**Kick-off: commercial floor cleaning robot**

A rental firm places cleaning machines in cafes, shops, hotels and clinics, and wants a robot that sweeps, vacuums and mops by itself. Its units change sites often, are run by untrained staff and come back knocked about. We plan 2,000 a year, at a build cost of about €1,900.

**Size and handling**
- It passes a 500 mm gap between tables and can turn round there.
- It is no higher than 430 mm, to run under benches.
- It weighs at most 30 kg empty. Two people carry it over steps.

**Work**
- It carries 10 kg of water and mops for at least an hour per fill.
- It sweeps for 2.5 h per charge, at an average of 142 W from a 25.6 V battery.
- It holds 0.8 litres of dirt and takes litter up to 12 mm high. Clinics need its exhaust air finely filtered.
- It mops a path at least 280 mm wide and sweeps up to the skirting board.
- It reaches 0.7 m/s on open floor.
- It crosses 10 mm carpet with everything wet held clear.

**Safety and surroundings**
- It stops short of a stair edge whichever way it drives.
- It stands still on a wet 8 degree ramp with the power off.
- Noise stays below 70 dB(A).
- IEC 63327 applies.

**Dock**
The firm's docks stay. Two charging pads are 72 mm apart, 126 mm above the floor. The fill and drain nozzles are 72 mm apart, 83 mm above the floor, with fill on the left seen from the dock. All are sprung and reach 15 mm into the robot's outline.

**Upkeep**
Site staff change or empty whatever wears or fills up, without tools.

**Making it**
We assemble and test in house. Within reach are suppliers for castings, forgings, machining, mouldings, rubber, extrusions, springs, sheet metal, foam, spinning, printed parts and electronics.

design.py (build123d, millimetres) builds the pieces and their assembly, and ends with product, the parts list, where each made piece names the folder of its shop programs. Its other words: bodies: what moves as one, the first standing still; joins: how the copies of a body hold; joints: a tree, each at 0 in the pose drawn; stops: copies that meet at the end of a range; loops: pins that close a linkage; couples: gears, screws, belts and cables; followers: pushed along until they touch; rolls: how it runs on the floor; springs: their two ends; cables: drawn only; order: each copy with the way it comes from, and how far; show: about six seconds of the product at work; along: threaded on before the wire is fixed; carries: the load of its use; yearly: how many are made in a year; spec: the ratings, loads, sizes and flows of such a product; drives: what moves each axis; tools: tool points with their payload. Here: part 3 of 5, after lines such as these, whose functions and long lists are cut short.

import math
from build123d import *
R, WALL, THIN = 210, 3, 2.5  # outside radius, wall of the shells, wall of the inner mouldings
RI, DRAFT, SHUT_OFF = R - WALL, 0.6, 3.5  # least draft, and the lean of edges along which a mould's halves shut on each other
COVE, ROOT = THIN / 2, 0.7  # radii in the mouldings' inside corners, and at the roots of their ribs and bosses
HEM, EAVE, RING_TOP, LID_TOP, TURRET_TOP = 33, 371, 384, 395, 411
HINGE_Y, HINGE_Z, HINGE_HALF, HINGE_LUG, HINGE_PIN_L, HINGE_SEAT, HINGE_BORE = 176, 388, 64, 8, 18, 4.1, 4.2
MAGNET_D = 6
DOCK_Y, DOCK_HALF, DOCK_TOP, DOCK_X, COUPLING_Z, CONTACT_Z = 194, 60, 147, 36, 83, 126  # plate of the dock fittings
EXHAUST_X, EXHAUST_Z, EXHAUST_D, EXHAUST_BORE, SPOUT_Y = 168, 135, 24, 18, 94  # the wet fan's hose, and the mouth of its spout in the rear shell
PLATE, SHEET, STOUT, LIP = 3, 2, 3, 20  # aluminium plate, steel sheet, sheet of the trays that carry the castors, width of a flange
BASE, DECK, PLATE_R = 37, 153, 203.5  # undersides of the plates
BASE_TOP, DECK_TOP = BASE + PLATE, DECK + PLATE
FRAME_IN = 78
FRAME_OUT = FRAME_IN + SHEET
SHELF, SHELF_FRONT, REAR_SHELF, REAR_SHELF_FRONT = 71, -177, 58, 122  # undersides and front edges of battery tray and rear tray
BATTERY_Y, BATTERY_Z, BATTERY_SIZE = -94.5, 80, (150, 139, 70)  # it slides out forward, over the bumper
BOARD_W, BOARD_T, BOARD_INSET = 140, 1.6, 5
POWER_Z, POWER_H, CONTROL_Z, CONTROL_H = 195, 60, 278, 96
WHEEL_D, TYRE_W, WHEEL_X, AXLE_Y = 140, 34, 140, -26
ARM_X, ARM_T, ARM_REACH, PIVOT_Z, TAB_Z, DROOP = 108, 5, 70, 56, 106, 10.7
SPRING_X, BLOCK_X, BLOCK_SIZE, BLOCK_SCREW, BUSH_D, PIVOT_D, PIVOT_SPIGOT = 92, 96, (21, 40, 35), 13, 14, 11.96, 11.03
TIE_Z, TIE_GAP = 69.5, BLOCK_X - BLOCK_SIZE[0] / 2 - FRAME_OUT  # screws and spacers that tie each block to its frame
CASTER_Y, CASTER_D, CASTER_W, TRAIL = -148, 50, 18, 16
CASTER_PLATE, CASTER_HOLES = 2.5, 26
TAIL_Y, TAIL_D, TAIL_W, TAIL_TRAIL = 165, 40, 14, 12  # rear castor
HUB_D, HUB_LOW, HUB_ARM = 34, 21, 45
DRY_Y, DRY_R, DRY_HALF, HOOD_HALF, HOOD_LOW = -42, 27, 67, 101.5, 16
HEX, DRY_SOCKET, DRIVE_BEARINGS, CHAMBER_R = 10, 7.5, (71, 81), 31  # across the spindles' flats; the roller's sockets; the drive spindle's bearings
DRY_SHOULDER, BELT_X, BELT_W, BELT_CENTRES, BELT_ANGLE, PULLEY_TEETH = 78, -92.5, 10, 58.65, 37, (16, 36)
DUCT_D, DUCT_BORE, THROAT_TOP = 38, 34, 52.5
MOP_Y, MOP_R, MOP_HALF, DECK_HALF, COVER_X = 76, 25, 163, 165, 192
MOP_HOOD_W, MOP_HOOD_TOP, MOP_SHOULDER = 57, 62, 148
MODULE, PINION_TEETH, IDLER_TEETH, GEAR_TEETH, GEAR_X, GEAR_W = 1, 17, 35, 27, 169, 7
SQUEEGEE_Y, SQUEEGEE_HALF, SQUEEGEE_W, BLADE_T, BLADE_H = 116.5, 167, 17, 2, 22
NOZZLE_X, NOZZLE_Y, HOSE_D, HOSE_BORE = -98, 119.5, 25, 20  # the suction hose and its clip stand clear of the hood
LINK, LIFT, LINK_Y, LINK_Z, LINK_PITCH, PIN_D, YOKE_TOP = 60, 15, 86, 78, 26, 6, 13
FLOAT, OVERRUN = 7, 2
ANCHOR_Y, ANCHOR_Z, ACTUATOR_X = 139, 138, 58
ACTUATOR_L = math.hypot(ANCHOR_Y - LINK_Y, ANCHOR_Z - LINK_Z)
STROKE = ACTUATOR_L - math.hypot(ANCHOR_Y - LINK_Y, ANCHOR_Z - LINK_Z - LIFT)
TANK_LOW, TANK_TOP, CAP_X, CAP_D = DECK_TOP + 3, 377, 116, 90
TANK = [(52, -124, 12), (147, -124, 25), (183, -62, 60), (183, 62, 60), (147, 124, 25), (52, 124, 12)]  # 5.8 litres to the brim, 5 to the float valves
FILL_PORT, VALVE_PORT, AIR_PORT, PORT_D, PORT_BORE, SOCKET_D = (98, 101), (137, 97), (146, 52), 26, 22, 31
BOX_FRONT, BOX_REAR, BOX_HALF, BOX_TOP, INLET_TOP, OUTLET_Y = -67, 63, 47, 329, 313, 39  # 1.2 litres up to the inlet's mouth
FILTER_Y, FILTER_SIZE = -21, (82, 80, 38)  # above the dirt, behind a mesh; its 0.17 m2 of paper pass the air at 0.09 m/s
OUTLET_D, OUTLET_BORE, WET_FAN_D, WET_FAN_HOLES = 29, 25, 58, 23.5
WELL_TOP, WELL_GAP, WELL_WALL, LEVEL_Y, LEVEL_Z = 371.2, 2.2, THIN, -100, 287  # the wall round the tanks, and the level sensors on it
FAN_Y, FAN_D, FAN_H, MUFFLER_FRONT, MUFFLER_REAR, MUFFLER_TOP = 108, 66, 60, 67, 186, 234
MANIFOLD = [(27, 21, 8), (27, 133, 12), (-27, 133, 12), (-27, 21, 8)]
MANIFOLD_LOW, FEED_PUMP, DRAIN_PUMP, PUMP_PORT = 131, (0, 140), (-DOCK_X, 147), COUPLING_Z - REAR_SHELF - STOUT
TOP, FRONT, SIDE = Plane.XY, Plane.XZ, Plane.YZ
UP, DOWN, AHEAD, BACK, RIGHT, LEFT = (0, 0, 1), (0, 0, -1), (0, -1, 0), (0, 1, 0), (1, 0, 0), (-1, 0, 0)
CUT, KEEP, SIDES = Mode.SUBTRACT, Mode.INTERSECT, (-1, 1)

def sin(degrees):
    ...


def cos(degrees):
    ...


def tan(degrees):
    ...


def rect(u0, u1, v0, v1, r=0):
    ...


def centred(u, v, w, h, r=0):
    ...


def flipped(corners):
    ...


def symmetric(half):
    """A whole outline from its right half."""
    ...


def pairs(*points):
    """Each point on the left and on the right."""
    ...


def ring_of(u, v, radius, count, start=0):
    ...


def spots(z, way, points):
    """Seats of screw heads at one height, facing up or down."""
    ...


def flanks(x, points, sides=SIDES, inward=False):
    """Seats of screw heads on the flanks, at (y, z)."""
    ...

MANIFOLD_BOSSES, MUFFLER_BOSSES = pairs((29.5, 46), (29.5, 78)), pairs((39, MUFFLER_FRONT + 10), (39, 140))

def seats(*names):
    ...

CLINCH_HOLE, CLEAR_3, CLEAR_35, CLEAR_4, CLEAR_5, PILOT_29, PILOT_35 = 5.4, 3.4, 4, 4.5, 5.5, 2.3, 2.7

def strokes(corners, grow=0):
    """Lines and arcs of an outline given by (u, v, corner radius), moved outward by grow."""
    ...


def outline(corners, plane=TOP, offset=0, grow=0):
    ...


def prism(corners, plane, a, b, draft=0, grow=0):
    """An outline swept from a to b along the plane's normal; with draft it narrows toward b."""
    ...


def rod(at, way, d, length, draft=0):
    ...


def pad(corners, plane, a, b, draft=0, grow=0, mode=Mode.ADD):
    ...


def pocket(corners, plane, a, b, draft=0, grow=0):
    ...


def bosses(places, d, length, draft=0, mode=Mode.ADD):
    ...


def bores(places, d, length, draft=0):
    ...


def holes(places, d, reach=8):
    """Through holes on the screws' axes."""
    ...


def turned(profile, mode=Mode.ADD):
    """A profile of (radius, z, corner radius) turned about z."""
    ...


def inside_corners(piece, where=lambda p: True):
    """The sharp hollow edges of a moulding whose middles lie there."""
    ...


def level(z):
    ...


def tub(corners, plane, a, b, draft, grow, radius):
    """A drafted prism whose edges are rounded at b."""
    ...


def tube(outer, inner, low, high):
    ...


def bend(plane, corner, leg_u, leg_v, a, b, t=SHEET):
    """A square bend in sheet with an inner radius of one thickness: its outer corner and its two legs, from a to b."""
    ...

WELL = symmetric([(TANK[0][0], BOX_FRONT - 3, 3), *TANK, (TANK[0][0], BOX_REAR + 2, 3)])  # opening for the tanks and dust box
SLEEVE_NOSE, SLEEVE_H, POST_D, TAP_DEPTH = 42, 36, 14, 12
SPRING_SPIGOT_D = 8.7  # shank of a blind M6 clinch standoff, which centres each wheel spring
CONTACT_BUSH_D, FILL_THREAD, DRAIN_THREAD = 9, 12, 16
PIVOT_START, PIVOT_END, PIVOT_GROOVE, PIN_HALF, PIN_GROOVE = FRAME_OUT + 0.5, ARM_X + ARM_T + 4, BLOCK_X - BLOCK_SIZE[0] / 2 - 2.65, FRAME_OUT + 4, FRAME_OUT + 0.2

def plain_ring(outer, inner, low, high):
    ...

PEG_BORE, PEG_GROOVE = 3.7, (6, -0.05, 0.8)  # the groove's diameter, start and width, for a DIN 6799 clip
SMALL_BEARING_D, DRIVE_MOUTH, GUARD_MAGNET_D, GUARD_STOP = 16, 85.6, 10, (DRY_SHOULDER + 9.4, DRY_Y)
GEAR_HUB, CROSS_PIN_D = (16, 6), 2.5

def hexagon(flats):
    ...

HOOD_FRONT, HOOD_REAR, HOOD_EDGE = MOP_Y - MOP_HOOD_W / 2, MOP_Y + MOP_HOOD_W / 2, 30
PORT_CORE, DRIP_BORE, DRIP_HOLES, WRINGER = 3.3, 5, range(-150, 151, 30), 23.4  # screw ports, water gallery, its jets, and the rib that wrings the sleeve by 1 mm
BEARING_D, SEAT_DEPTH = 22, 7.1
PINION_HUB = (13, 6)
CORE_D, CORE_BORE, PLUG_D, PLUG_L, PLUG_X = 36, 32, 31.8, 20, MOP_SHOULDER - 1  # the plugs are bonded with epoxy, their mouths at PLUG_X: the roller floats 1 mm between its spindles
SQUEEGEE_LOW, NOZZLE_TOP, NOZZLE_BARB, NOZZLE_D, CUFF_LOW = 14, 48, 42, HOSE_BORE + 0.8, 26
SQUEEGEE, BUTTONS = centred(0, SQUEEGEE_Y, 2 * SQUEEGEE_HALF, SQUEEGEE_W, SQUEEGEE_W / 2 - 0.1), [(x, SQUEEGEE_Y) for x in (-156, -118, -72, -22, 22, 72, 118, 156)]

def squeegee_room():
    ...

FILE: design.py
def make_squeegee_carrier():
    with BuildPart() as carrier:
        pad(SQUEEGEE, TOP, SQUEEGEE_LOW, BLADE_H + THIN, DRAFT, 2.2)
        for (x, y, z), way in seats("Squeegee screw"):  # slotted lugs
            pad(rect(x - 9, x + 9, HOOD_REAR, HOOD_REAR + THIN + 0.28), TOP, SQUEEGEE_LOW, z + 5, 0.52)
            pocket([(x - 2, z - 2.2, 1.9), (x + 2, z - 2.2, 1.9), (x + 2.2, z + 6), (x - 2.2, z + 6)], FRONT, -HOOD_REAR - 4, -HOOD_REAR + 1)
        r = NOZZLE_D / 2  # barbed nozzle for 20 mm hose, which it stretches by 0.8
        nozzle = [(0, SQUEEGEE_LOW), (r + 0.9, SQUEEGEE_LOW), (r + 0.7, CUFF_LOW), (r, CUFF_LOW), (r, NOZZLE_BARB), (r + 0.5, NOZZLE_BARB + 0.5), (r - 0.6, NOZZLE_TOP), (0, NOZZLE_TOP)]
        add(Solid.revolve(Face(outline(nozzle, FRONT)), 360, Axis.Z).moved(Pos(NOZZLE_X, NOZZLE_Y, 0)))
        bores(spots(BLADE_H, UP, [(NOZZLE_X, NOZZLE_Y)]), 16.2, NOZZLE_TOP, -DRAFT)
        add(squeegee_room(), mode=CUT)
        holes(spots(BLADE_H, UP, BUTTONS), 5.1, 4)
    return carrier.part


def blade_rooms():
    """The suction channel, and the notches that let air and water in under the front blade."""
    notches = [prism(centred(x, SQUEEGEE_Y - SQUEEGEE_W / 2, 4.2, 3 * BLADE_T), TOP, 0, 3, 4) for x in range(-150, 151, 30)]
    return [prism(SQUEEGEE, TOP, 0, BLADE_H - BLADE_T, DRAFT, -BLADE_T), *notches]


def make_squeegee_blade():
    """Front and rear blade are one trough with closed ends, wider than the roller. It is buttoned into the carrier."""
    top = BLADE_H + THIN
    with BuildPart() as blade:
        add(tub(SQUEEGEE, TOP, 0, BLADE_H, DRAFT, 0, COVE))
        add(blade_rooms(), mode=CUT)
        pocket(centred(NOZZLE_X, SQUEEGEE_Y, 18, 12, 5.5), TOP, BLADE_H - BLADE_T - 1, BLADE_H + 1)
        for x, y in BUTTONS:
            add(profiled((0, BLADE_H), (2.5, BLADE_H), (2.5, top), (3.1, top), (3.1, top + 0.5), (1.7, top + 3), (0, top + 3)).moved(Pos(x, y, 0)))
    return blade.part


def make_deck_bracket():
    with BuildPart() as bracket:
        pad(centred(0, LINK_Y, 2 * FRAME_IN - 8, 22), TOP, MOP_HOOD_TOP, MOP_HOOD_TOP + SHEET)
        for s in SIDES:
            bend(FRONT, (s * FRAME_OUT, MOP_HOOD_TOP), -8 * s, LINK_Z + LINK_PITCH + 10 - MOP_HOOD_TOP, -LINK_Y - 11, -LINK_Y + 11)
        holes(flanks(FRAME_IN, [(LINK_Y, LINK_Z), (LINK_Y, LINK_Z + LINK_PITCH)]), PIN_D + 0.2)
        holes(seats("Deck bracket screw"), CLEAR_35, 4)
    return bracket.part


def make_lift_yoke():
    """Two links joined by a web; the origin is on the pin in the frames."""
    half = FRAME_IN - 0.5
    with BuildPart() as yoke:
        pad(rect(-half + 5, half - 5, 14, 38), TOP, YOKE_TOP - SHEET, YOKE_TOP)
        for s in SIDES:
            bend(FRONT, (s * half, YOKE_TOP), -6 * s, -6, -38, -14)
            pad(rect(-7.5, LINK + 7.5, -7, YOKE_TOP - 2 * SHEET, 6), SIDE, *sorted((s * half, s * (half - SHEET))))
        holes(flanks(half, [(0, 0), (LINK, 0)]), PIN_D + 0.2)
    return yoke.part


GROOVE_W = 0.8
END_GROOVES, EYE_GROOVES = (-PIN_GROOVE - GROOVE_W, PIN_GROOVE), (ACTUATOR_X - 5.4 - GROOVE_W, ACTUATOR_X + 5.4)  # outside the frames, and each side of the actuator's eye


def make_link_pin():
    with BuildPart() as pin:
        turned([(0, -PIN_HALF), (2.5, -PIN_HALF), (PIN_D / 2, 0.5 - PIN_HALF), (PIN_D / 2, PIN_HALF - 0.5), (2.5, PIN_HALF), (0, PIN_HALF)])
        for z in END_GROOVES + EYE_GROOVES:
            turned(rect(2.5, 4, z, z + GROOVE_W), CUT)  # for DIN 6799 clips
    return pin.part


# Tanks, dust box and air

SPIGOT_LOW, PIPE_LOW, PIPE_TOP, INLET_PIPE_TOP = DECK - 6, TANK_LOW + THIN - 7, 349, 365  # the dirty water comes in above the level at which the float shuts


def tank_room():
    return prism(TANK, TOP, TANK_TOP, TANK_LOW + THIN, 1, -THIN)


def tank(ports, side):
    with BuildPart() as tub:
        pad(TANK, TOP, TANK_TOP, TANK_LOW, 1)
        add(tank_room(), mode=CUT)
        bosses(spots(TANK_LOW, DOWN, ports), PORT_D + 0.1, TANK_LOW - SPIGOT_LOW, DRAFT)
        bores(spots(PIPE_LOW, UP, ports), PORT_BORE, 8)
        bores(spots(PIPE_LOW, DOWN, ports), PORT_BORE - 3, 8, DRAFT)
        feet = spots(TANK_LOW, DOWN, [(72, -92), (142, -80)])
        bosses(feet, 18, TANK_LOW - DECK_TOP)
        bores(feet, 14.5, TANK_LOW - DECK_TOP)
        if side < 0:
            mirror(about=SIDE, mode=Mode.REPLACE)
    return tub.part


def make_clean_tank():
    return tank([FILL_PORT, VALVE_PORT], 1)


def make_waste_tank():
    return tank([FILL_PORT, VALVE_PORT, AIR_PORT], -1)


BAIL_X, BAIL_Z, BAIL_D, BAIL_REACH, BAIL_HALF, BAIL_TIP, BAIL_BENDS, EAR_Y = 112, 384.5, 4, 57, 64, 51, (6, 14), 55
TANK_MAGNET, TANK_MAGNET_D, TANK_MAGNET_H = (63, -LEVEL_Y), 12, 6  # it works the level sensor's Hall switch through the well's wall


BAFFLE_LOW, BAFFLE_OFF = 341, 18  # an angled wall round the inlet pipe's mouth, which reaches below the air intake


def bail_eyes(x=BAIL_X, y=0):
    return [rod((x, y + s * (EAR_Y - 3), BAIL_Z), (0, s, 0), BAIL_D + 0.4, 100, -DRAFT) for s in SIDES]


def bail_seats(x, y):
    """Ears and rests of a bail, on a tank's top or the dust box's lid."""
    face = TANK_TOP + THIN
    ear = [(x + u, z, r) for u, z, r in symmetric([(9, face, 0), (4.5, BAIL_Z + 5, 4.5)])]
    for s in SIDES:
        add(prism(ear, FRONT, -R, R) & prism(centred(x, y + s * EAR_Y, 30, 3.8), TOP, face, LID_TOP, 1))
        pad(centred(x + BAIL_REACH, y + s * 42, 7, 1.8), TOP, face, BAIL_Z - BAIL_D / 2, 1)
    add(bail_eyes(x, y), mode=CUT)


def make_tank_top():
    cups, face = [(TANK_MAGNET[0], s * TANK_MAGNET[1]) for s in SIDES], TANK_TOP + THIN
    x, y, start, end = FILL_PORT[0] + BAFFLE_OFF, BAFFLE_OFF - FILL_PORT[1], TANK[0][1] + THIN + 1.2, FILL_PORT[0] - 22
    with BuildPart() as top:
        pad(TANK, TOP, TANK_TOP, face)
        pad(TANK, TOP, TANK_TOP, TANK_TOP - 3, grow=-THIN - 0.2)  # lip that locates it for welding
        pocket(TANK, TOP, TANK_TOP, TANK_TOP - 3, grow=-THIN - 2)
        pad([(x - 1, start), (x + 1, start), (x + 1, y + 1, 9), (end, y + 1), (end, y - 1), (x - 1, y - 1, 7)], TOP, TANK_TOP, BAFFLE_LOW, DRAFT)
        mouth = spots(TANK_TOP - 4, UP, [(CAP_X, 0)])
        bosses(mouth, CAP_D + 4, 4, -2)
        bores(mouth, CAP_D, 8, -1)
        bail_seats(BAIL_X, 0)
        bosses(spots(TANK_TOP, DOWN, cups), TANK_MAGNET_D + 4, TANK_MAGNET_H - 0.5, 2)  # for the magnet that tells that the tank is in
        bores(spots(face, DOWN, cups), TANK_MAGNET_D - 0.2, TANK_MAGNET_H)
    return top.part


def make_tank_bail():
    """Wire, sprung into the ears; it lies flat under the lid."""
    half = [(0, BAIL_TIP), (0, BAIL_HALF, BAIL_BENDS[0]), (BAIL_REACH, BAIL_HALF, BAIL_BENDS[1])]
    runs = strokes([(x, -y, *r) for x, y, *r in half] + half[::-1])[:-1]
    with BuildPart() as bail:
        with BuildSketch(Plane(runs[0][0], z_dir=AHEAD)):
            Circle(BAIL_D / 2)
        sweep(path=Wire([Edge.make_line(*run) if len(run) == 2 else Edge.make_three_point_arc(*run) for run in runs]))
    return bail.part


def well_outside(z):
    """How far the tank well's outer face stands off the tanks' outline at that height."""
    return WELL_GAP + WELL_WALL - (WELL_TOP - z) * tan(1)


WELL_FOOT = -3  # how far the inner edge of its foot stands off that outline


def well_room(low=DECK_TOP):
    foot = DECK_TOP + WELL_WALL
    return prism(WELL, TOP, WELL_TOP, foot, 1, WELL_GAP) + prism(WELL, TOP, foot, low, 1, WELL_FOOT)


def make_tank_well():
    """A wall round tanks and dust box, from the ring to the deck: it keeps water from the electrics, and the harness from the tanks."""
    with BuildPart() as well:
        pad(WELL, TOP, WELL_TOP, DECK_TOP, 1, well_outside(WELL_TOP))
        add(well_room(), mode=CUT)
    return well.part


def tank_cap(vent):
    """A soft plug, with a bead that snaps under the neck."""
    r, top = CAP_D / 2 + 0.45, TANK_TOP + THIN
    with BuildPart() as cap:
        turned([(vent / 2, top - 9), (r - 0.8, top - 9), (r + 0.25, top - 7.4), (r - 0.2, top - 6.6), (r, top), (r + 4, top), (r + 4, top + 2), (r - 2, top + 2), (r - 2.2, top - 7), (vent / 2, top - 7)])
        for x in SIDES:
            pad(rect(*sorted((x * 5, x * 32)), -1.3, 1.3, 1), TOP, top - 7, top + 6, 1.5)  # finger grips
    return cap.part


def make_clean_tank_cap():
    return tank_cap(2)


def make_waste_tank_cap():
    return tank_cap(0)

def make_standpipe():
    return plain_ring(PORT_BORE, PORT_BORE - 3, 0, PIPE_TOP - PIPE_LOW)


def make_inlet_pipe():
    return plain_ring(PORT_BORE, PORT_BORE - 3, 0, INLET_PIPE_TOP - PIPE_LOW)


TUBE_TAIL, DRAIN_TAIL, HOSE_TAIL = (4.8, 2.6), (10.8, 8.2), (20.8, 17)  # outside and bore, for tube of 4 mm and hoses of 10 and 20 mm bore
SOCKET_FLANGE = SOCKET_D + 5


def port_socket(outside=0, inside=0):
    """A tank's spigot is loose in it, and sealed by one thin lip; it may have a barbed tail. z = 0 is the deck's top."""
    body, bore, a, b = SOCKET_D / 2, PORT_D / 2 + 0.35, outside / 2, inside / 2
    barb = [(a + 0.2, -15), (a, -23), (a + 0.4, -23.5), (a - 0.2, -27), (b, -27), (b + 0.15, -12.5), (bore - 0.2, -12.5)]
    tail = [(body - 0.2, -15), *(barb if outside else [(bore - 0.2, -15)])]
    with BuildPart() as socket:
        lip = [(bore - 0.1, -6.9), (PORT_D / 2 - 0.4, -6.7), (PORT_D / 2 - 0.4, -6.3), (bore - 0.1, -5.6)]
        bead = [(body + 0.1, -PLATE - 0.1), (body + 0.6, -PLATE - 0.5), (body, -PLATE - 3)]
        turned([(bore, 2), (bore + 1, 3), (SOCKET_FLANGE / 2, 3), (SOCKET_FLANGE / 2, 0), (body + 0.1, 0), *bead, *tail, *lip])
    return socket.part


def make_drain_socket():
    return port_socket(*DRAIN_TAIL)


def make_air_socket():
    return port_socket()


def make_hose_socket():
    return port_socket(*HOSE_TAIL)


def make_tube_socket():
    return port_socket(*TUBE_TAIL)


BOX_PLAN, BOX_WALL, BOX_Y, BOX_BAIL_X = rect(-BOX_HALF, BOX_HALF, BOX_FRONT, BOX_REAR, 10), 2, (BOX_FRONT + BOX_REAR) / 2, -15
TRAY_LOW, COLLAR_LOW, SEAL_TOP, SKIRT_LOW, SKIRT_OFF = BOX_TOP - BOX_WALL, BOX_TOP - 2 * BOX_WALL, BOX_TOP + 2, BOX_TOP - 9, 2.3  # the 3 mm seal is squeezed to 2
LATCH_W, LATCH_GAP, LATCH_T, LATCH_ROOT, CATCH_W, CATCH = 28, 1.5, 1.8, SEAL_TOP + 12, 12, 0.8  # each latch lets go with 10 N
SKIRT_LEAD = 0.85  # play round the collar at the skirt's mouth, which leads the lid on
RISER_D, RISER_L, TARGET_D, FILTER_SEAT = OUTLET_D + 3, 171, 40, 4


def inlet_bore():
    return rod((0, 0, SPIGOT_LOW), UP, DUCT_BORE - 4.4, INLET_TOP - SPIGOT_LOW, DRAFT)


def box_room():
    """With the step on which the filter tray lies."""
    return tub(BOX_PLAN, TOP, BOX_TOP, TRAY_LOW, 1, -BOX_WALL, 0.5) + tub(BOX_PLAN, TOP, TRAY_LOW, TANK_LOW + THIN, 1, -2 * BOX_WALL, COVE)


def catches():
    """On the collar; the latches ride over their slopes, and hook under them."""
    tip = BOX_HALF + LATCH_GAP + CATCH
    slope = symmetric([(BOX_HALF, BOX_TOP), (tip, COLLAR_LOW + 0.6), (tip - 0.1, COLLAR_LOW)])
    return prism(slope, FRONT, -R, R) & prism(centred(0, BOX_Y, 2 * R, CATCH_W), TOP, BOX_TOP, COLLAR_LOW, 3)


def make_dust_box():
    with BuildPart() as box:
        pad(BOX_PLAN, TOP, BOX_TOP, COLLAR_LOW, 1)
        add(tub(BOX_PLAN, TOP, COLLAR_LOW, TANK_LOW, 1, THIN - 2 * BOX_WALL, COVE + THIN))
        fillet(inside_corners(box), 1)
        add(catches())
        add(box_room(), mode=CUT)
        bosses(spots(TANK_LOW, DOWN, [(0, 0)]), DUCT_BORE - 0.4, TANK_LOW - SPIGOT_LOW, DRAFT)
        bosses(spots(TANK_LOW, UP, [(0, 0)]), DUCT_BORE - 0.4, INLET_TOP - TANK_LOW, DRAFT)
        bosses(spots(TANK_LOW, DOWN, [(0, OUTLET_Y)]), OUTLET_D, TANK_LOW - SPIGOT_LOW, DRAFT)
        fillet(inside_corners(box, level(TANK_LOW + THIN)), COVE)
        fillet(inside_corners(box, level(TANK_LOW)), ROOT)
        add(inlet_bore(), mode=CUT)
        bosses(spots(TANK_LOW, UP, [(0, OUTLET_Y)]), OUTLET_D - 0.05, 12, DRAFT)  # the clean air pipe seats on the floor round it, in a fillet of cement
        bores(spots(SPIGOT_LOW, UP, [(0, OUTLET_Y)]), OUTLET_BORE, 25, -DRAFT)
        feet = spots(TANK_LOW, DOWN, pairs((26, -46)))
        bosses(feet, 16, TANK_LOW - DECK_TOP)
        bores(feet, 13, TANK_LOW - DECK_TOP)
    return box.part


def make_clean_air_pipe():
    """Leads the filtered air from the lid down through the dirt."""
    return plain_ring(RISER_D, OUTLET_D, 0, RISER_L)


def filter_plan(grow, r):
    return centred(0, FILTER_Y, FILTER_SIZE[0] + 2 * grow, FILTER_SIZE[1] + 2 * grow, r)


def tray_windows():
    """A grid that backs the mesh; a solid target over the inlet turns the litter down into the box."""
    window = prism(filter_plan(-FILTER_SEAT - 1, 3), TOP, BOX_TOP, TRAY_LOW, 2)
    bars = [centred(0, FILTER_Y - 8, 2 * BOX_HALF, 3), *[centred(x, FILTER_Y, 3, 2 * BOX_HALF) for x, in pairs((12,))]]
    return window - [prism(corners, TOP, BOX_TOP, TRAY_LOW, -2) for corners in bars] - rod((0, 0, BOX_TOP), DOWN, TARGET_D, BOX_WALL, -2)


TRAY_PLAY = 0.6  # round the filter tray, with room for its gate's stub


def make_filter_tray():
    with BuildPart() as tray:
        pad(BOX_PLAN, TOP, TRAY_LOW, BOX_TOP, 2, -BOX_WALL - TRAY_PLAY)
        add(tray_windows(), mode=CUT)
        bores(spots(TRAY_LOW, UP, [(0, OUTLET_Y)]), RISER_D + 0.6, BOX_WALL, -2)
    return tray.part


def make_filter_seal():
    """Soft closed-cell foam on the tray: it seals the lid to the box's rim, the filter to the tray, and grips the clean air pipe."""
    with BuildPart() as seal:
        pad(BOX_PLAN, TOP, BOX_TOP, SEAL_TOP + 1, grow=-0.1)
        pocket(filter_plan(-FILTER_SEAT, 3), TOP, BOX_TOP, SEAL_TOP + 1)
        holes(spots(BOX_TOP, UP, [(0, OUTLET_Y)]), RISER_D - 1)
    return seal.part


def box_lid_room():
    return tub(BOX_PLAN, TOP, SEAL_TOP, TANK_TOP, 1, -BOX_WALL, COVE)


def latch_loops(section):
    """A section of (x, z, corner radius) on both sides, within a latch's outline: a loop on two legs."""
    top, lean, window = LATCH_ROOT + BOX_WALL, tan(SHUT_OFF), CATCH_W / 2 + 0.5
    half = [(LATCH_W / 2, SKIRT_LOW), (LATCH_W / 2 - (top - SKIRT_LOW) * lean, top), (window + (top - COLLAR_LOW) * lean, top), (window, COLLAR_LOW)]
    loop = prism([(BOX_Y + y, z) for y, z in symmetric(half)], SIDE, -R, R)
    return [prism(corners, FRONT, -R, R) & loop for corners in (section, flipped(section))]


def latch_gaps():
    face = BOX_HALF + LATCH_GAP
    return latch_loops([(BOX_HALF - 1, SKIRT_LOW), (face, SKIRT_LOW), (face - 0.22, LATCH_ROOT, 0.5), (BOX_HALF + 0.12, LATCH_ROOT, 0.5), (BOX_HALF, SEAL_TOP), (BOX_HALF - 1, SEAL_TOP)])


def make_dust_box_lid():
    """A rigid cap over the filter, which its ribs locate and press on the seal. Two latches hold it, and the box is carried by its bail."""
    top, (width, length, height), roof, back = TANK_TOP + THIN, FILTER_SIZE, TANK_TOP + 1, BOX_HALF + LATCH_GAP + LATCH_T
    front, rear, seat = FILTER_Y - length / 2 - 0.3, FILTER_Y + length / 2 + 0.3, SEAL_TOP + height
    bridge = [(BOX_FRONT, roof), (BOX_FRONT, seat - 16), (front - 1, seat - 16), (front, seat), (rear, seat), (rear + 1, seat - 16), (rear + 4, seat - 16), (rear + 9, roof)]
    with BuildPart() as lid:
        wall = tub(BOX_PLAN, TOP, SEAL_TOP, top, 1, 0, COVE + BOX_WALL)
        add(wall)
        pad(BOX_PLAN, TOP, SKIRT_LOW, SEAL_TOP + BOX_WALL, 1, SKIRT_OFF)
        fillet(inside_corners(lid), 1)
        add(prism(centred(0, BOX_Y, 2 * R, LATCH_W + 4), TOP, SKIRT_LOW, LATCH_ROOT, -SHUT_OFF) - wall, mode=CUT)  # frees the latches from the skirt
        add(latch_loops([(BOX_HALF - 1, SKIRT_LOW), (back, SKIRT_LOW), (back - 0.24, LATCH_ROOT + BOX_WALL, 2.5), (BOX_HALF - 1, LATCH_ROOT + BOX_WALL)]))
        add([box_lid_room(), tub(BOX_PLAN, TOP, SKIRT_LOW, SEAL_TOP, SHUT_OFF, SKIRT_LEAD, ROOT), *latch_gaps()], mode=CUT)
        inside = tub(BOX_PLAN, TOP, SEAL_TOP, roof, 1, -1, 2)
        for s in SIDES:
            add(prism(bridge, SIDE, -R, R) & prism(centred(s * 25, 0, 1.5, 2 * R), TOP, roof, SEAL_TOP, 0.52) & inside)
            add([prism(rect(*sorted((s * (width / 2 + 0.2), s * BOX_HALF)), y - 0.75, y + 0.75), TOP, roof, seat - 16, 0.52) & inside for y in (front + 16, rear - 6)])
        fillet(inside_corners(lid, lambda p: p.Z > LATCH_ROOT + 3), 0.5)
        bail_seats(BOX_BAIL_X, BOX_Y)
    return lid.part


def make_dust_gasket():
    """Soft closed-cell foam. Its holes seal round the box's two spigots."""
    with BuildPart() as gasket:
        pad(rect(-25, 25, -25, OUTLET_Y + 20, 16), TOP, 0, TANK_LOW - DECK_TOP)
        holes(spots(0, UP, [(0, 0)]), DUCT_BORE - 1.5)
        holes(spots(0, UP, [(0, OUTLET_Y)]), OUTLET_D - 1)
    return gasket.part


def manifold_room():
    return tub(MANIFOLD, TOP, DECK, MANIFOLD_LOW + THIN, 1, -THIN, COVE)


def make_air_manifold():
    with BuildPart() as manifold:
        add(tub(MANIFOLD, TOP, DECK, MANIFOLD_LOW, 1, 0, COVE + THIN))
        bosses(spots(DECK, DOWN, MANIFOLD_BOSSES), 6.6, 10.5, 1)
        add(manifold_room(), mode=CUT)
        bores(spots(DECK, DOWN, MANIFOLD_BOSSES), PILOT_29 + 0.1, 8.5, DRAFT)
    return manifold.part


MUFFLER, FAN_PLUG_WAY = rect(-49, 49, MUFFLER_FRONT, MUFFLER_REAR, 6), 22  # the fan's VH plug is 19 across its corners


def muffler_room():
    return tub(MUFFLER, TOP, DECK_TOP, MUFFLER_TOP - THIN, 1, -THIN, COVE)


def muffler_exhaust():
    """The opening in the rear wall; outside the wall it runs out in a wedge."""
    top, lean = MUFFLER_TOP - 16, tan(SHUT_OFF)
    wedge = [(MUFFLER_REAR - 6, DECK_TOP - 1), (MUFFLER_REAR + 4, DECK_TOP - 1), (MUFFLER_REAR - 0.9, top + 1), (MUFFLER_REAR - 6, top + 1)]
    opening = [(-5, DECK_TOP - 1), (41, DECK_TOP - 1), (41 - 63 * lean, top, 4), (63 * lean - 5, top, 4)]
    return prism(opening, FRONT, -MUFFLER_REAR - 5, -MUFFLER_REAR + 7) & prism(wedge, SIDE, -R, R)


def muffler_cores():
    return [rod((x, y, MUFFLER_TOP), DOWN, 5.4, MUFFLER_TOP - DECK_TOP - 11, DRAFT) for x, y in MUFFLER_BOSSES]


def make_fan_housing():
    with BuildPart() as housing:
        add(tub(MUFFLER, TOP, DECK_TOP, MUFFLER_TOP, 1, 0, COVE + THIN))
        add(muffler_room(), mode=CUT)
        inside = tub(MUFFLER, TOP, DECK_TOP, MUFFLER_TOP - 1, 1, -1, THIN)
        add([prism(rect(x0, x1, y - 0.7, y + 0.7), TOP, DECK_TOP, MUFFLER_TOP, -0.55) & inside for x0, x1, y in ((-60, 18, 153), (-18, 60, 168))])  # staggered baffles
        bosses(spots(DECK_TOP, UP, MUFFLER_BOSSES), 6.8, MUFFLER_TOP - DECK_TOP - 1, -0.55)
        fillet(inside_corners(housing), ROOT)
        bores(spots(DECK_TOP, UP, MUFFLER_BOSSES), PILOT_29 + 0.1, 9, DRAFT)
        add(muffler_cores(), mode=CUT)
        add(muffler_exhaust(), mode=CUT)
        holes(spots(MUFFLER_TOP, UP, [(0, FAN_Y)]), FAN_PLUG_WAY, 4)  # the fan's top shuts it, against the foam
    return housing.part


def make_fan_sleeve():
    """z = 0 is the deck's top."""
    r, nose = FAN_D / 2, SLEEVE_NOSE / 2
    with BuildPart() as sleeve:
        turned([(nose - 3, -4), (nose, -4), (nose + 0.15, 0), (r + 3, 0, 1), (r + 3.4, SLEEVE_H), (r + 0.1, SLEEVE_H), (r - 0.3, 4), (nose - 2.8, 4)])
    return sleeve.part


def make_fan_foam():
    with BuildPart() as foam:
        pad(centred(0, FAN_Y, 60, 60, 12), TOP, MUFFLER_TOP - THIN - 12, MUFFLER_TOP - THIN)
        holes(spots(MUFFLER_TOP, UP, [(0, FAN_Y)]), FAN_PLUG_WAY, 20)
    return foam.part


# Dock fittings and boards

CONTACT_D, CONTACT_H, STUD_L, BUSH_FLANGE = 20, 3, 14, 2
COUPLING_D, COUPLING_H, COUPLING_MOUTH, COUPLING_STUD, TAIL_END = 24, 10, 18, 13, 22
FILL_TAIL, OUTFALL_TAIL = (5.5, 3), (11, 8)  # outside and bore


def make_charging_contact():
    """z = 0 seats on the panel; M6 thread behind."""
    with BuildPart() as contact:
        turned([(0, CONTACT_H), (CONTACT_D / 2 - 1, CONTACT_H), (CONTACT_D / 2, CONTACT_H - 1), (CONTACT_D / 2, 0), (3, 0), (3, 0.7 - STUD_L), (2.3, -STUD_L), (0, -STUD_L)])
    return contact.part


def coupling(thread, outside, bore):
    """z = 0 seats on the plate; its funnel centres the dock's nozzle, and a thread and a tail lie behind."""
    a, b, r = outside / 2, bore / 2, thread / 2
    with BuildPart() as body:
        turned([(b, COUPLING_H - COUPLING_MOUTH / 2 + b), (COUPLING_MOUTH / 2, COUPLING_H), (COUPLING_D / 2, COUPLING_H), (COUPLING_D / 2, 0), (r, 0), (r, 1.2 - COUPLING_STUD), (r - 1.2, -COUPLING_STUD),
                (a, -COUPLING_STUD), (a, 1 - TAIL_END), (a - 0.5, -TAIL_END), (b, -TAIL_END)])
    return body.part


def make_water_coupling():
    return coupling(FILL_THREAD, *FILL_TAIL)


def make_drain_coupling():
    return coupling(DRAIN_THREAD, *OUTFALL_TAIL)


def bare_board(width, height):
    with BuildPart() as board:
        with BuildSketch():
            Rectangle(width, height)
            with GridLocations(width - 2 * BOARD_INSET, height - 2 * BOARD_INSET, 2, 2):
                Circle(1.6, mode=CUT)
        extrude(amount=BOARD_T)
    return board.part


def make_power_board():
    return bare_board(BOARD_W, POWER_H)


def make_controller_board():
    return bare_board(BOARD_W, CONTROL_H)


LIGHT_BOARD = (26, 12, 1)


def make_light_board():
    with BuildPart() as board:
        Box(*LIGHT_BOARD, align=(Align.CENTER, Align.CENTER, Align.MIN))
    return board.part


# Bought units, to their outside sizes. TAPS holds their M3 holes: (thread, depth, mouths) in their own coordinates.

TAPS = {
    "Brush motor": (3, 7, spots(0, UP, ring_of(0, 0, 11, 2, 0))),
    "Dry motor": (3, 8, spots(0, DOWN, ring_of(0, 0, 13, 3))),
    "Mop motor": (3, 7, spots(0, DOWN, ring_of(0, 0, 14, 3, 90))),
    "Brush motor shaft": (3, 9, spots(HUB_LOW + 2 - BASE_TOP, UP, [(0, 0)])),
    "Roller pulley": (3, 7.2, [((11.2, 0, 0), LEFT)]),
    "Motor pulley": (3, 4.6, [((7, 0, BELT_W / 2 + 2.8), LEFT)]),
    "Cliff sensor": (3, 6, spots(0, DOWN, pairs((8, 0)))),
    "Wet fan": (3, 7, spots(0, DOWN, ring_of(0, 0, WET_FAN_HOLES, 3))),
    "Dock receiver": (3, 7, spots(0, UP, pairs((5, 0)))),
    "Bumper switch": (3, 7, spots(0, UP, pairs((5, 0)))),
    "Pump": (3, 7, spots(0, UP, ring_of(0, 0, 10, 2, 45))),
    "Module": (3, 8, spots(0, UP, pairs((35, -25), (35, 25)))),
    "Line laser": (3, 7, spots(0, DOWN, pairs((6, 0)))),
    "Speaker": (3, 7, spots(0, UP, pairs((16, 0)))),
    "Depth camera": (3, 8, spots(0, UP, pairs((25, 0)))),
    "Range bar": (3, 8, spots(0, UP, pairs((55, 0)))),
    "Sonar": (3, 8, spots(0, UP, [(0, -8), (0, 8)])),
    "Lidar base": (3, 8, spots(0, UP, ring_of(0, 0, 22, 3, 90))),
}


def tap(name):
    d, depth, mouths = TAPS[name]
    bores(mouths, d, depth)


def threads(name):
    d, depth, mouths = TAPS[name]
    return [{"male": False, "d": d, "pitch": 0.5, "from": at, "to": tuple(Vector(at) + Vector(way) * depth)} for at, way in mouths]


def make_wheel_stator():
    with BuildPart() as stator:
        turned([(3.5, ARM_X - 6.5), (6, ARM_X - 6.5), (6, ARM_X + ARM_T), (8, ARM_X + ARM_T), (8, 118), (6, 118), (6, 126), (8, 126), (8, WHEEL_X - 3), (34, WHEEL_X - 3), (34, WHEEL_X - 11),
                (49, WHEEL_X - 11), (49, WHEEL_X + 11), (34, WHEEL_X + 11), (34, WHEEL_X + 3), (8, WHEEL_X + 3), (8, 154), (6, 154), (6, 162), (0, 162), (0, 130), (3.5, 130)])
        tube(60, 16, WHEEL_X - 12, WHEEL_X - 3)  # the brake's magnet and springs
        for s in SIDES:
            pocket(centred(0, s * 7, 14, 4), TOP, ARM_X - 7, ARM_X + ARM_T)
    return stator.part


def make_wheel_rotor():
    with BuildPart() as rotor:
        turned([(8.3, 114), (62, 114), (62, 118), (58, 118), (58, 161), (62, 161), (62, 165), (46, 165), (46, 172, 2), (0, 172), (0, 164), (12, 164), (12, 162), (14, 162), (14, 154), (20, 154),
                (20, 158), (50, 158), (50, 122), (20, 122), (20, 126), (14, 126), (14, 118), (12, 118), (12, 117), (8.3, 117)])
        bosses(spots(165, UP, ring_of(0, 0, 54, 6, 30)), 6, 1.6)  # heads of the cover's screws
    return rotor.part


def make_tyre():
    with BuildPart() as tyre:
        turned([(58, WHEEL_X - TYRE_W / 2), (WHEEL_D / 2, WHEEL_X - TYRE_W / 2, 1.5), (WHEEL_D / 2, WHEEL_X + TYRE_W / 2, 1.5), (58, WHEEL_X + TYRE_W / 2)])
        for s in SIDES:  # grooves, which let water out from under the tread
            turned(rect(WHEEL_D / 2 - 2, WHEEL_D / 2 + 1, WHEEL_X + s * 6 - 1, WHEEL_X + s * 6 + 1), CUT)
    return tyre.part


def make_caster_plate():
    with BuildPart() as plate:
        pad(centred(0, 0, 46, 46, 4), TOP, SHELF - CASTER_PLATE, SHELF)
        turned([(0, SHELF - 16), (6, SHELF - 16), (6, SHELF - 11), (17, SHELF - 11), (17, SHELF), (0, SHELF)])
        holes(spots(SHELF, UP, ring_of(0, 0, CASTER_HOLES, 4, 45)), CLEAR_4, 3)
    return plate.part


def make_caster_fork():
    z = CASTER_D / 2
    with BuildPart() as fork:
        pad([(-16, SHELF - 17), (TRAIL - 7, z - 8, 6), (TRAIL + 8, z - 8, 6), (TRAIL + 8, SHELF - 17)], SIDE, -16, 16)
        pad(symmetric([(12, z - 8, 1), (14.2, z + 6, 20), (14.4, SHELF)]), FRONT, -40, 40, mode=KEEP)
        pocket(rect(-CASTER_W / 2 - 0.5, CASTER_W / 2 + 0.5, 0, CASTER_D + 2), FRONT, -50, 50)
        tube(36, 12.1, SHELF - 17, SHELF - 11.1)
        bosses([((-11, TRAIL, z), RIGHT)], 6, 22)
    return fork.part


def make_caster_wheel():
    with BuildPart() as wheel:
        turned([(3.04, -CASTER_W / 2), (CASTER_D / 2, -CASTER_W / 2, 3), (CASTER_D / 2, CASTER_W / 2, 3), (3.04, CASTER_W / 2)])
    return wheel.part


def make_rear_caster_stem():
    return profiled(*[(r, REAR_SHELF + z) for r, z in ((0, -9), (4, -9), (4, -4), (15, -4), (15, 0), (4, 0), (4, 15), (0, 15))])


def make_rear_caster_fork():
    z, half, top = TAIL_D / 2, TAIL_W / 2 + 0.5, REAR_SHELF - 4.1
    with BuildPart() as fork:
        pad([(-10, top - 6), (TAIL_TRAIL - 5, z - 6, 3), (TAIL_TRAIL + 6, z - 6, 3), (TAIL_TRAIL + 3, top - 6)], SIDE, -half - 2, half + 2)
        pocket(rect(-half, half, 0, TAIL_D + 4), FRONT, -50, 50)
        turned([(0, top - 7), (16, top - 7), (16, top), (4.05, top), (4.05, top - 5), (0, top - 5)])
        bosses([((-half, TAIL_TRAIL, z), RIGHT)], 6, 2 * half)
    return fork.part


def make_rear_caster_wheel():
    return profiled((3.04, -TAIL_W / 2), (TAIL_D / 2, -TAIL_W / 2, 3), (TAIL_D / 2, TAIL_W / 2, 3), (3.04, TAIL_W / 2))


def motor_can(name, d, length, pilot, shaft, way=-1):
    """The face is z = 0; the can lies toward way."""
    with BuildPart() as can:
        profile = [(shaft / 2 + 0.04, -2), (pilot / 2, -2), (pilot / 2, 0), (d / 2, 0), (d / 2, 0.4 * length), (d / 2 - 0.5, 0.4 * length), (d / 2 - 0.5, length, 1.5), (0, length), (0, 12), (shaft / 2 + 0.04, 12)]
        turned([(r, way * z, *rest) for r, z, *rest in profile])
        tap(name)
    return can.part


def make_brush_motor():
    return motor_can("Brush motor", 28, 58, 12, 6, 1)


def make_brush_motor_shaft():
    with BuildPart() as shaft:
        bosses(spots(HUB_LOW + 2 - BASE_TOP, UP, [(0, 0)]), 6, BASE_TOP - HUB_LOW + 9.9)
        pocket(rect(2.5, 4, -4, 4), TOP, -20, -5)
        tap("Brush motor shaft")
    return shaft.part


def make_dry_motor():
    return motor_can("Dry motor", 36, 48, 16, 5)


def make_mop_motor():
    return motor_can("Mop motor", 36, 76, 16, 6)


def plain_pin(d, low, high):
    with BuildPart() as pin:
        turned([(0, low), (d / 2 - 0.3, low), (d / 2, low + 0.3), (d / 2, high - 0.3), (d / 2 - 0.3, high), (0, high)])
    return pin.part


def motor_shaft(d, length, flat=8):
    with BuildPart() as shaft:
        add(plain_pin(d, -11.9, length))
        pocket(rect(d / 2 - 0.5, d, -d, d), TOP, length - flat, length)
    return shaft.part


def pulley_radius(teeth):
    """Over the teeth of a GT2 pulley."""
    return teeth / math.pi - 0.254


def timing_pulley(name, teeth, bore, hub):
    r, half = pulley_radius(teeth), BELT_W / 2 + 0.3
    with BuildPart() as pulley:
        with BuildSketch(TOP.offset(-half)):
            Circle(r)
            with PolarLocations(r - 0.15, teeth):
                Circle(0.6, mode=CUT)
        extrude(amount=2 * half)
        if hub:
            bosses([((0, 0, half), UP)], 14, 5)
        bosses([((0, 0, -half), DOWN)], 14 if hub else 10.4, 1 if hub else 1.2)
        holes(spots(0, UP, [(0, 0)]), bore, 20)
        tap(name)
    return pulley.part


def make_belt():
    """Drawn by its back, from the roller's pulley along x to the motor's."""
    with BuildPart() as belt:
        for grow, mode in ((0.65, Mode.ADD), (0, CUT)):
            small, large = (pulley_radius(teeth) + grow for teeth in PULLEY_TEETH)
            a = math.degrees(math.asin((large - small) / BELT_CENTRES))
            with BuildSketch(TOP.offset(-BELT_W / 2)):
                Circle(large)
                with Locations((BELT_CENTRES, 0)):
                    Circle(small)
                Polygon(*[(x + r * sin(a), s * r * cos(a)) for x, r, s in ((0, large, -1), (BELT_CENTRES, small, -1), (BELT_CENTRES, small, 1), (0, large, 1))], align=None)
            extrude(amount=BELT_W, mode=mode)
    return belt.part


def make_brush_sleeve():
    """A core with a hexagon socket at each end, and six rows of bristles."""
    # The bristles are 3 mm longer than this, and the floor bends them
    with BuildPart() as sleeve:
        with BuildSketch(TOP.offset(-DRY_HALF)):
            Circle(13)
            with PolarLocations(DRY_R / 2 + 3, 6, 15):
                Rectangle(DRY_R - 6.1, 2.5)
        extrude(amount=2 * DRY_HALF)
        for s in SIDES:
            pocket(hexagon(HEX + 0.2), TOP, s * DRY_HALF, s * (DRY_HALF - DRY_SOCKET))
    return sleeve.part


def make_lift_actuator():
    """From its eye at the origin along z; pins lie along x."""
    with BuildPart() as case:
        pad(centred(0, 0, 30, 16, 5), TOP, 8, ACTUATOR_L - STROKE - FLOAT - 8)
        pad(rect(-6, 6, -6, 9, 5), SIDE, -5, 5)
        holes([((0, 0, 0), RIGHT)], PIN_D + 0.1)
        bores(spots(24, UP, [(0, 0)]), 8.1, 60)
    return case.part


def make_lift_actuator_rod():
    middle, eye = ACTUATOR_L - FLOAT / 2, PIN_D + 0.2
    with BuildPart() as ram:
        bosses(spots(24.5 + STROKE, UP, [(0, 0)]), 8, ACTUATOR_L - STROKE - FLOAT - 28)
        pad(centred(0, middle, 12, 12 + FLOAT, 5.9), SIDE, -5, 5)
        pocket(centred(0, middle, eye, eye + FLOAT, PIN_D / 2), SIDE, -6, 6)
    return ram.part


def sensor_socket(plane):
    """A JST ZH socket of three ways, sunk under the plane."""
    pocket(centred(0, 0, 5, 2.6), plane, 0, -3.5)


def cased(name, width, height, depth, eyes=(), eye=8, reach=0, socket=None):
    """A unit in a case that stands on z = 0, with lenses or transducers on top."""
    with BuildPart() as unit:
        pad(centred(0, 0, width, height, 2), TOP, min(depth, 0), max(depth, 0))
        if eyes:
            bosses(spots(depth, UP, eyes), eye, reach)
        if socket:
            sensor_socket(socket)
        tap(name)
    return unit.part


def make_module():
    """The wheel driver and the computer: finned cases."""
    with BuildPart() as module:
        pad(centred(0, 0, 82, 62, 3), TOP, 0, 22)
        for y in range(-24, 25, 8):
            pocket(centred(0, y, 90, 4), TOP, 17, 22)
        pad(rect(-50, -41, -8, 8), TOP, 6, 22)  # sockets
        tap("Module")
    return module.part


def make_bumper_switch():
    with BuildPart() as switch:
        pad(centred(0, 0, 16, 10), TOP, 0, 12)
        pocket(centred(0, 0, 4, 12), TOP, 4.5, 12)
        sensor_socket(Plane((8, 0, 9.5), x_dir=BACK, z_dir=RIGHT))
        tap("Bumper switch")
    return switch.part


def pump(d, ports):
    """ports: the way and the reach of each nozzle."""
    with BuildPart() as case:
        pad(centred(0, 0, 32, 32, 5), TOP, 0, 34)
        bosses(spots(34, UP, [(0, 0)]), 28, 20)
        for way, reach in ports:
            bosses([((0, 0, PUMP_PORT), way)], d, reach)
        tap("Pump")
    return case.part


def make_water_pump():
    return pump(5, ((RIGHT, 23), (AHEAD, 23)))


def make_drain_pump():
    return pump(OUTFALL_TAIL[0], ((LEFT, 23), (BACK, DOCK_Y - TAIL_END - 1 - DRAIN_PUMP[1])))


def make_hose_sleeve():
    return plain_ring(OUTFALL_TAIL[0] + 3.5, OUTFALL_TAIL[0] - 0.6, -7.5, 7.5)


def make_wet_fan():
    """z = 0 lies against the deck, round the air socket."""
    with BuildPart() as fan:
        turned([(0, -18), (9.5, -18), (9.5, -12.5), (16.5, -12.5), (16.5, 0), (WET_FAN_D / 2, 0), (WET_FAN_D / 2, -27, 3), (18, -27), (18, -37, 2), (0, -37)])
        mouth = [((AIR_PORT[0] - EXHAUST_X, SPOUT_Y - 3 - AIR_PORT[1], EXHAUST_Z - DECK), AHEAD)]
        bosses(mouth, EXHAUST_BORE + 0.6, SPOUT_Y - 3 - AIR_PORT[1])
        bores(mouth, EXHAUST_BORE - 2, 24)
        tap("Wet fan")
    return fan.part


def make_exhaust_hose():
    """z = 0 is the spout's mouth."""
    return plain_ring(EXHAUST_D, EXHAUST_BORE, -14, 8)


def make_hose_cuff():
    """The suction hose's plain end."""
    return plain_ring(HOSE_D + 0.6, HOSE_BORE, CUFF_LOW, NOZZLE_TOP + 2)


def make_hose_clip():
    """A spring band; its ears, toward -x, are pinched to open it."""
    low, high = CUFF_LOW + 3, NOZZLE_BARB - 3
    with BuildPart() as clip:
        tube(HOSE_D + 2, HOSE_D + 0.4, low, high)
        for s in SIDES:
            pad(centred(-HOSE_D / 2 - 2.5, s * 5, 6.5, 0.8), TOP, low + 2, high - 2)
    return clip.part


def make_level_sensor():
    """Its adhesive back lies on z = 0; the head, toward x, holds the Hall switch."""
    with BuildPart() as strip:
        pad(rect(-115, 84, -8, 8, 2), TOP, 0, 2)
        pad(rect(62, 84, -8, 8, 2), TOP, 2, 6)
    return strip.part


def make_lidar_base():
    with BuildPart() as base:
        turned([(0, 0), (30, 0), (30, 26), (6.05, 26), (6.05, 16), (0, 16)])
        tap("Lidar base")
    return base.part


def make_lidar_head():
    with BuildPart() as head:
        turned([(0, 16.1), (6, 16.1), (6, 26.5), (27, 26.5), (27, 41.5, 2), (0, 41.5)])
        bores([((x, -30, 36.5), BACK) for x in (-9, 9)], 7, 8)
    return head.part


def make_suction_fan():
    with BuildPart() as fan:
        turned([(0, 10), (17, 10), (17, 0), (FAN_D / 2, 0, 2), (FAN_D / 2, 36), (24, 44), (24, FAN_H + 3, 2), (0, FAN_H + 3)])
    return fan.part


def make_battery():
    with BuildPart() as battery:
        Box(*BATTERY_SIZE, align=(Align.CENTER, Align.CENTER, Align.MIN))
        fillet(battery.edges().filter_by(Axis.Z), 5)
    return battery.part


def profiled(*profile):
    with BuildPart() as piece:
        turned(list(profile))
    return piece.part


def make_drip_elbow():
    """z = 0 seats on the hood, by its sealing washer."""
    with BuildPart() as elbow:
        turned([(0, -4), (2.5, -4), (2.5, 0), (3.9, 0), (3.9, 11), (0, 11)])
        bosses([((0, 0, 7.5), RIGHT)], 4.8, 14)
        bores(spots(-4, UP, [(0, 0)]), 2.4, 12.5)
        bores([((0, 0, 7.5), RIGHT)], 2.2, 14)
    return elbow.part


def make_drip_plug():
    return profiled((0, -6), (DRIP_BORE / 2, -6), (DRIP_BORE / 2 + 0.4, 0), (0, 0))


def make_cable_clip():
    """Its adhesive back lies on z = 0."""
    with BuildPart() as clip:
        pad(rect(-17, 17, 0, 7, 1), FRONT, -5, 5)
        pocket(rect(-16, 16, 0.5, 6, 0.5), FRONT, -5, 5)
    return clip.part


def make_ring_terminal():
    with BuildPart() as terminal:
        tube(12, 6.4, 0, 0.8)
        pad(rect(-1.7, 1.7, 5, 11), TOP, 0, 0.8)
        bosses([((0, 10.2, 2.1), BACK)], 4, 4.8)
        bores([((0, 11, 2.1), BACK)], 2.4, 4.8)
    return terminal.part


def grommet(hole, panel):
    r = hole / 2
    return profiled((r - 2, -1.5), (r + 2, -1.5), (r + 2, 0), (r, 0), (r, panel), (r + 2, panel), (r + 2, panel + 1.5), (r - 2, panel + 1.5))


def make_main_switch():
    with BuildPart() as switch:
        pad(centred(0, 0, 19, 12.7), TOP, -11, 0)
        pad(centred(0, 0, 7.8, 4.8), TOP, -17.1, -11)
        pad(centred(0, 0, 21, 15), TOP, 0, 2)
        pad([(-8.3, 2), (8.3, 2), (8.3, 5), (-8.3, 3)], FRONT, -5, 5)
    return switch.part


# Standard parts

HEADS = {"ISO7380": {3: (5.7, 1.65), 4: (7.6, 2.2), 5: (9.5, 2.75)}, "ISO4762": {6: (10, 6)}, "ISO10642": {4: (8.96, 0)}, "TAPPING": {2.9: (5.5, 2.4), 3.5: (6.6, 2.9)}}


def screw_of(standard):
    kind, size = standard.split()
    d, length = map(float, size.lstrip("M").split("x"))
    across, high = HEADS[kind][d]
    tip = (0.1 * d, 0.8 * d) if kind == "TAPPING" else (0.39 * d, 0.12 * d)
    crown = [(across / 2, high)] if kind == "ISO4762" else [(across / 2, 0.25 * high), (0.42 * across, 0.6 * high), (0.27 * across, high)]
    cone = 0 if high else (across - d) / 2  # a countersunk head lies under z = 0
    with BuildPart() as screw:
        turned([(0, -length), (tip[0], -length), (d / 2, tip[1] - length), (d / 2, -cone), (across / 2, 0), *crown * (high > 0), (0, high)])
        pocket(ring_of(0, 0, 0.36 * d, 6), TOP, 0.3 * high - 0.7 * cone, high)
    return screw.part


def make_set_screw():
    with BuildPart() as screw:
        turned([(0, -4), (1.15, -4), (1.5, -3.64), (1.5, 0), (0, 0)])
        pocket(ring_of(0, 0, 0.87, 6), TOP, -1.5, 0)
    return screw.part


def hexagon_nut(d, flats, high):
    with BuildPart() as nut:
        pad(hexagon(flats), TOP, 0, high)
        holes(spots(0, UP, [(0, 0)]), d)
    return nut.part


def e_clip(groove, outside, thick):
    with BuildPart() as clip:
        tube(outside, groove, 0, thick)
        pocket([(0, -0.42 * groove), (outside, -0.42 * groove), (outside, 0.42 * groove), (0, 0.42 * groove)], TOP, 0, thick)
    return clip.part


def make_bumper_clip():
    return e_clip(PEG_GROOVE[0], 12, 0.7)


def make_hinge_pin():
    return plain_pin(4, 0, HINGE_PIN_L)


def make_magnet():
    return plain_pin(MAGNET_D, 0, 3)


def make_tank_magnet():
    return plain_pin(TANK_MAGNET_D, 0, TANK_MAGNET_H)


def make_pivot_clip():
    return e_clip(9, 18.5, 1.1)


def make_pivot_bush():
    return profiled((6.01, -8), (BUSH_D / 2, -8), (BUSH_D / 2, 0), (10, 0), (10, 1), (6.01, 1))


def make_spring_spigot():
    """Its closed end lies flush in the floor of the tank well."""
    return profiled((0, 0), (SPRING_SPIGOT_D / 2, 0), (SPRING_SPIGOT_D / 2, 11.5), (SPRING_SPIGOT_D / 2 - 0.5, 12), (3, 12), (3, 4), (0, 4))


def make_wheel_bearing_inner_ring():
    return plain_ring(17.6, 12, 0, 8)


def make_wheel_bearing_outer_ring():
    return plain_ring(28, 17.7, 0, 8)

def make_axle_nut():
    return hexagon_nut(12, 18, 6)


def make_rear_caster_nut():
    return hexagon_nut(8, 13, 6.8)


def make_bearing_inner_ring():
    return plain_ring(12.5, 8, 0, 7)


def make_bearing_outer_ring():
    return plain_ring(BEARING_D, 12.6, 0, 7)


def make_roller_pulley():
    return timing_pulley("Roller pulley", PULLEY_TEETH[1], 8.03, False)


def make_dry_motor_shaft():
    return motor_shaft(5, 25, 16)


def make_motor_pulley():
    return timing_pulley("Motor pulley", PULLEY_TEETH[0], 5.02, True)


def make_mop_sleeve():
    return plain_ring(2 * MOP_R, CORE_D - 0.9, -MOP_HALF, MOP_HALF)


def make_lip_seal():
    return plain_ring(16, 8, DECK_HALF - 2, DECK_HALF + WALL)


def make_cross_pin():
    return plain_ring(CROSS_PIN_D, CROSS_PIN_D - 1, -GEAR_HUB[0] / 2, GEAR_HUB[0] / 2)


def make_guard_magnet():
    return plain_pin(GUARD_MAGNET_D, 0, 3)


def make_guard_stop():
    return plain_ring(4.2, 3, 0, 6)


def make_drive_bearing_inner_ring():
    return plain_ring(10.6, 8, 0, 5)


def make_drive_bearing_outer_ring():
    return plain_ring(SMALL_BEARING_D, 10.7, 0, 5)


def make_bearing_spacer():
    return plain_ring(10, 8.1, 5, DRIVE_BEARINGS[1] - DRIVE_BEARINGS[0])


def make_tie_spacer():
    return plain_ring(7, 4.3, 0, TIE_GAP)


SINTERED_BUSH_BORE = 6  # shaft diameter
SINTERED_BUSH_OD = 10  # outside diameter
SINTERED_BUSH_L = 6  # length
SINTERED_BUSH_CH = 0.3  # chamfers


def make_sintered_bush_bush():
    with BuildPart() as bush:
        Cylinder(SINTERED_BUSH_OD / 2, SINTERED_BUSH_L, align=(Align.CENTER, Align.CENTER, Align.MIN))
        Cylinder(SINTERED_BUSH_BORE / 2, 3 * SINTERED_BUSH_L, mode=Mode.SUBTRACT)
        chamfer(bush.edges().filter_by(GeomType.CIRCLE), SINTERED_BUSH_CH)
    return bush.part


def make_thumb_screw():
    with BuildPart() as screw:
        turned([(0, -12), (1.6, -12), (2, -11.6), (2, 0), (4, 0), (4, 6), (7.6, 6), (8, 6.4), (8, 9.1), (7.6, 9.5), (0, 9.5)])
        bores(spots(6, UP, ring_of(0, 0, 8.1, 24)), 0.9, 3.5)  # knurl
    return screw.part


def make_brush_thumb_screw():
    return profiled((0, -8), (1.2, -8), (1.5, -7.7), (1.5, 0), (3, 0), (3, 3), (5.7, 3), (6, 3.3), (6, 7.2), (5.7, 7.5), (0, 7.5))


def make_contact_bush():
    return profiled((3.1, 0.1 - STOUT), (CONTACT_BUSH_D / 2, 0.1 - STOUT), (CONTACT_BUSH_D / 2, 0), (11, 0), (11, BUSH_FLANGE), (3.1, BUSH_FLANGE))


def make_contact_washer():
    return plain_ring(12, 6.4, 0, 1.6)


def make_mop_motor_shaft():
    return motor_shaft(6, GEAR_X + GEAR_W + PINION_HUB[1] - DECK_HALF)


def make_link_clip():
    return e_clip(5, 11, 0.7)


def make_tank_valve():
    return profiled((2, -6), (4, -6), (4, 0), (11.4, 0), (11.4, 7), (2, 7))


def make_drain_valve():
    return profiled((6, -7), (8, -7), (8, 0), (11.4, 0), (11.4, 7), (6, 7))


def make_float_valve():
    return profiled((10.6, -8), (17, -8), (17, 20, 3), (9.5, 20), (9.5, 0), (10.6, 0))


def make_demister():
    """It pulls off the float's cage to be rinsed."""
    return plain_ring(46, 33, -8, 17)


def make_hepa_filter():
    with BuildPart() as panel:
        pad(filter_plan(0, 3), TOP, 0, FILTER_SIZE[2])
        for face, depth in ((0, 1), (FILTER_SIZE[2], -1)):  # the pleats lie a little inside the frame
            pocket(filter_plan(-FILTER_SEAT, 1), TOP, face, face + depth)
    return panel.part


def make_dust_mesh():
    with BuildPart() as mesh:
        pad(filter_plan(-1, 3), TOP, -0.3, 0)
    return mesh.part
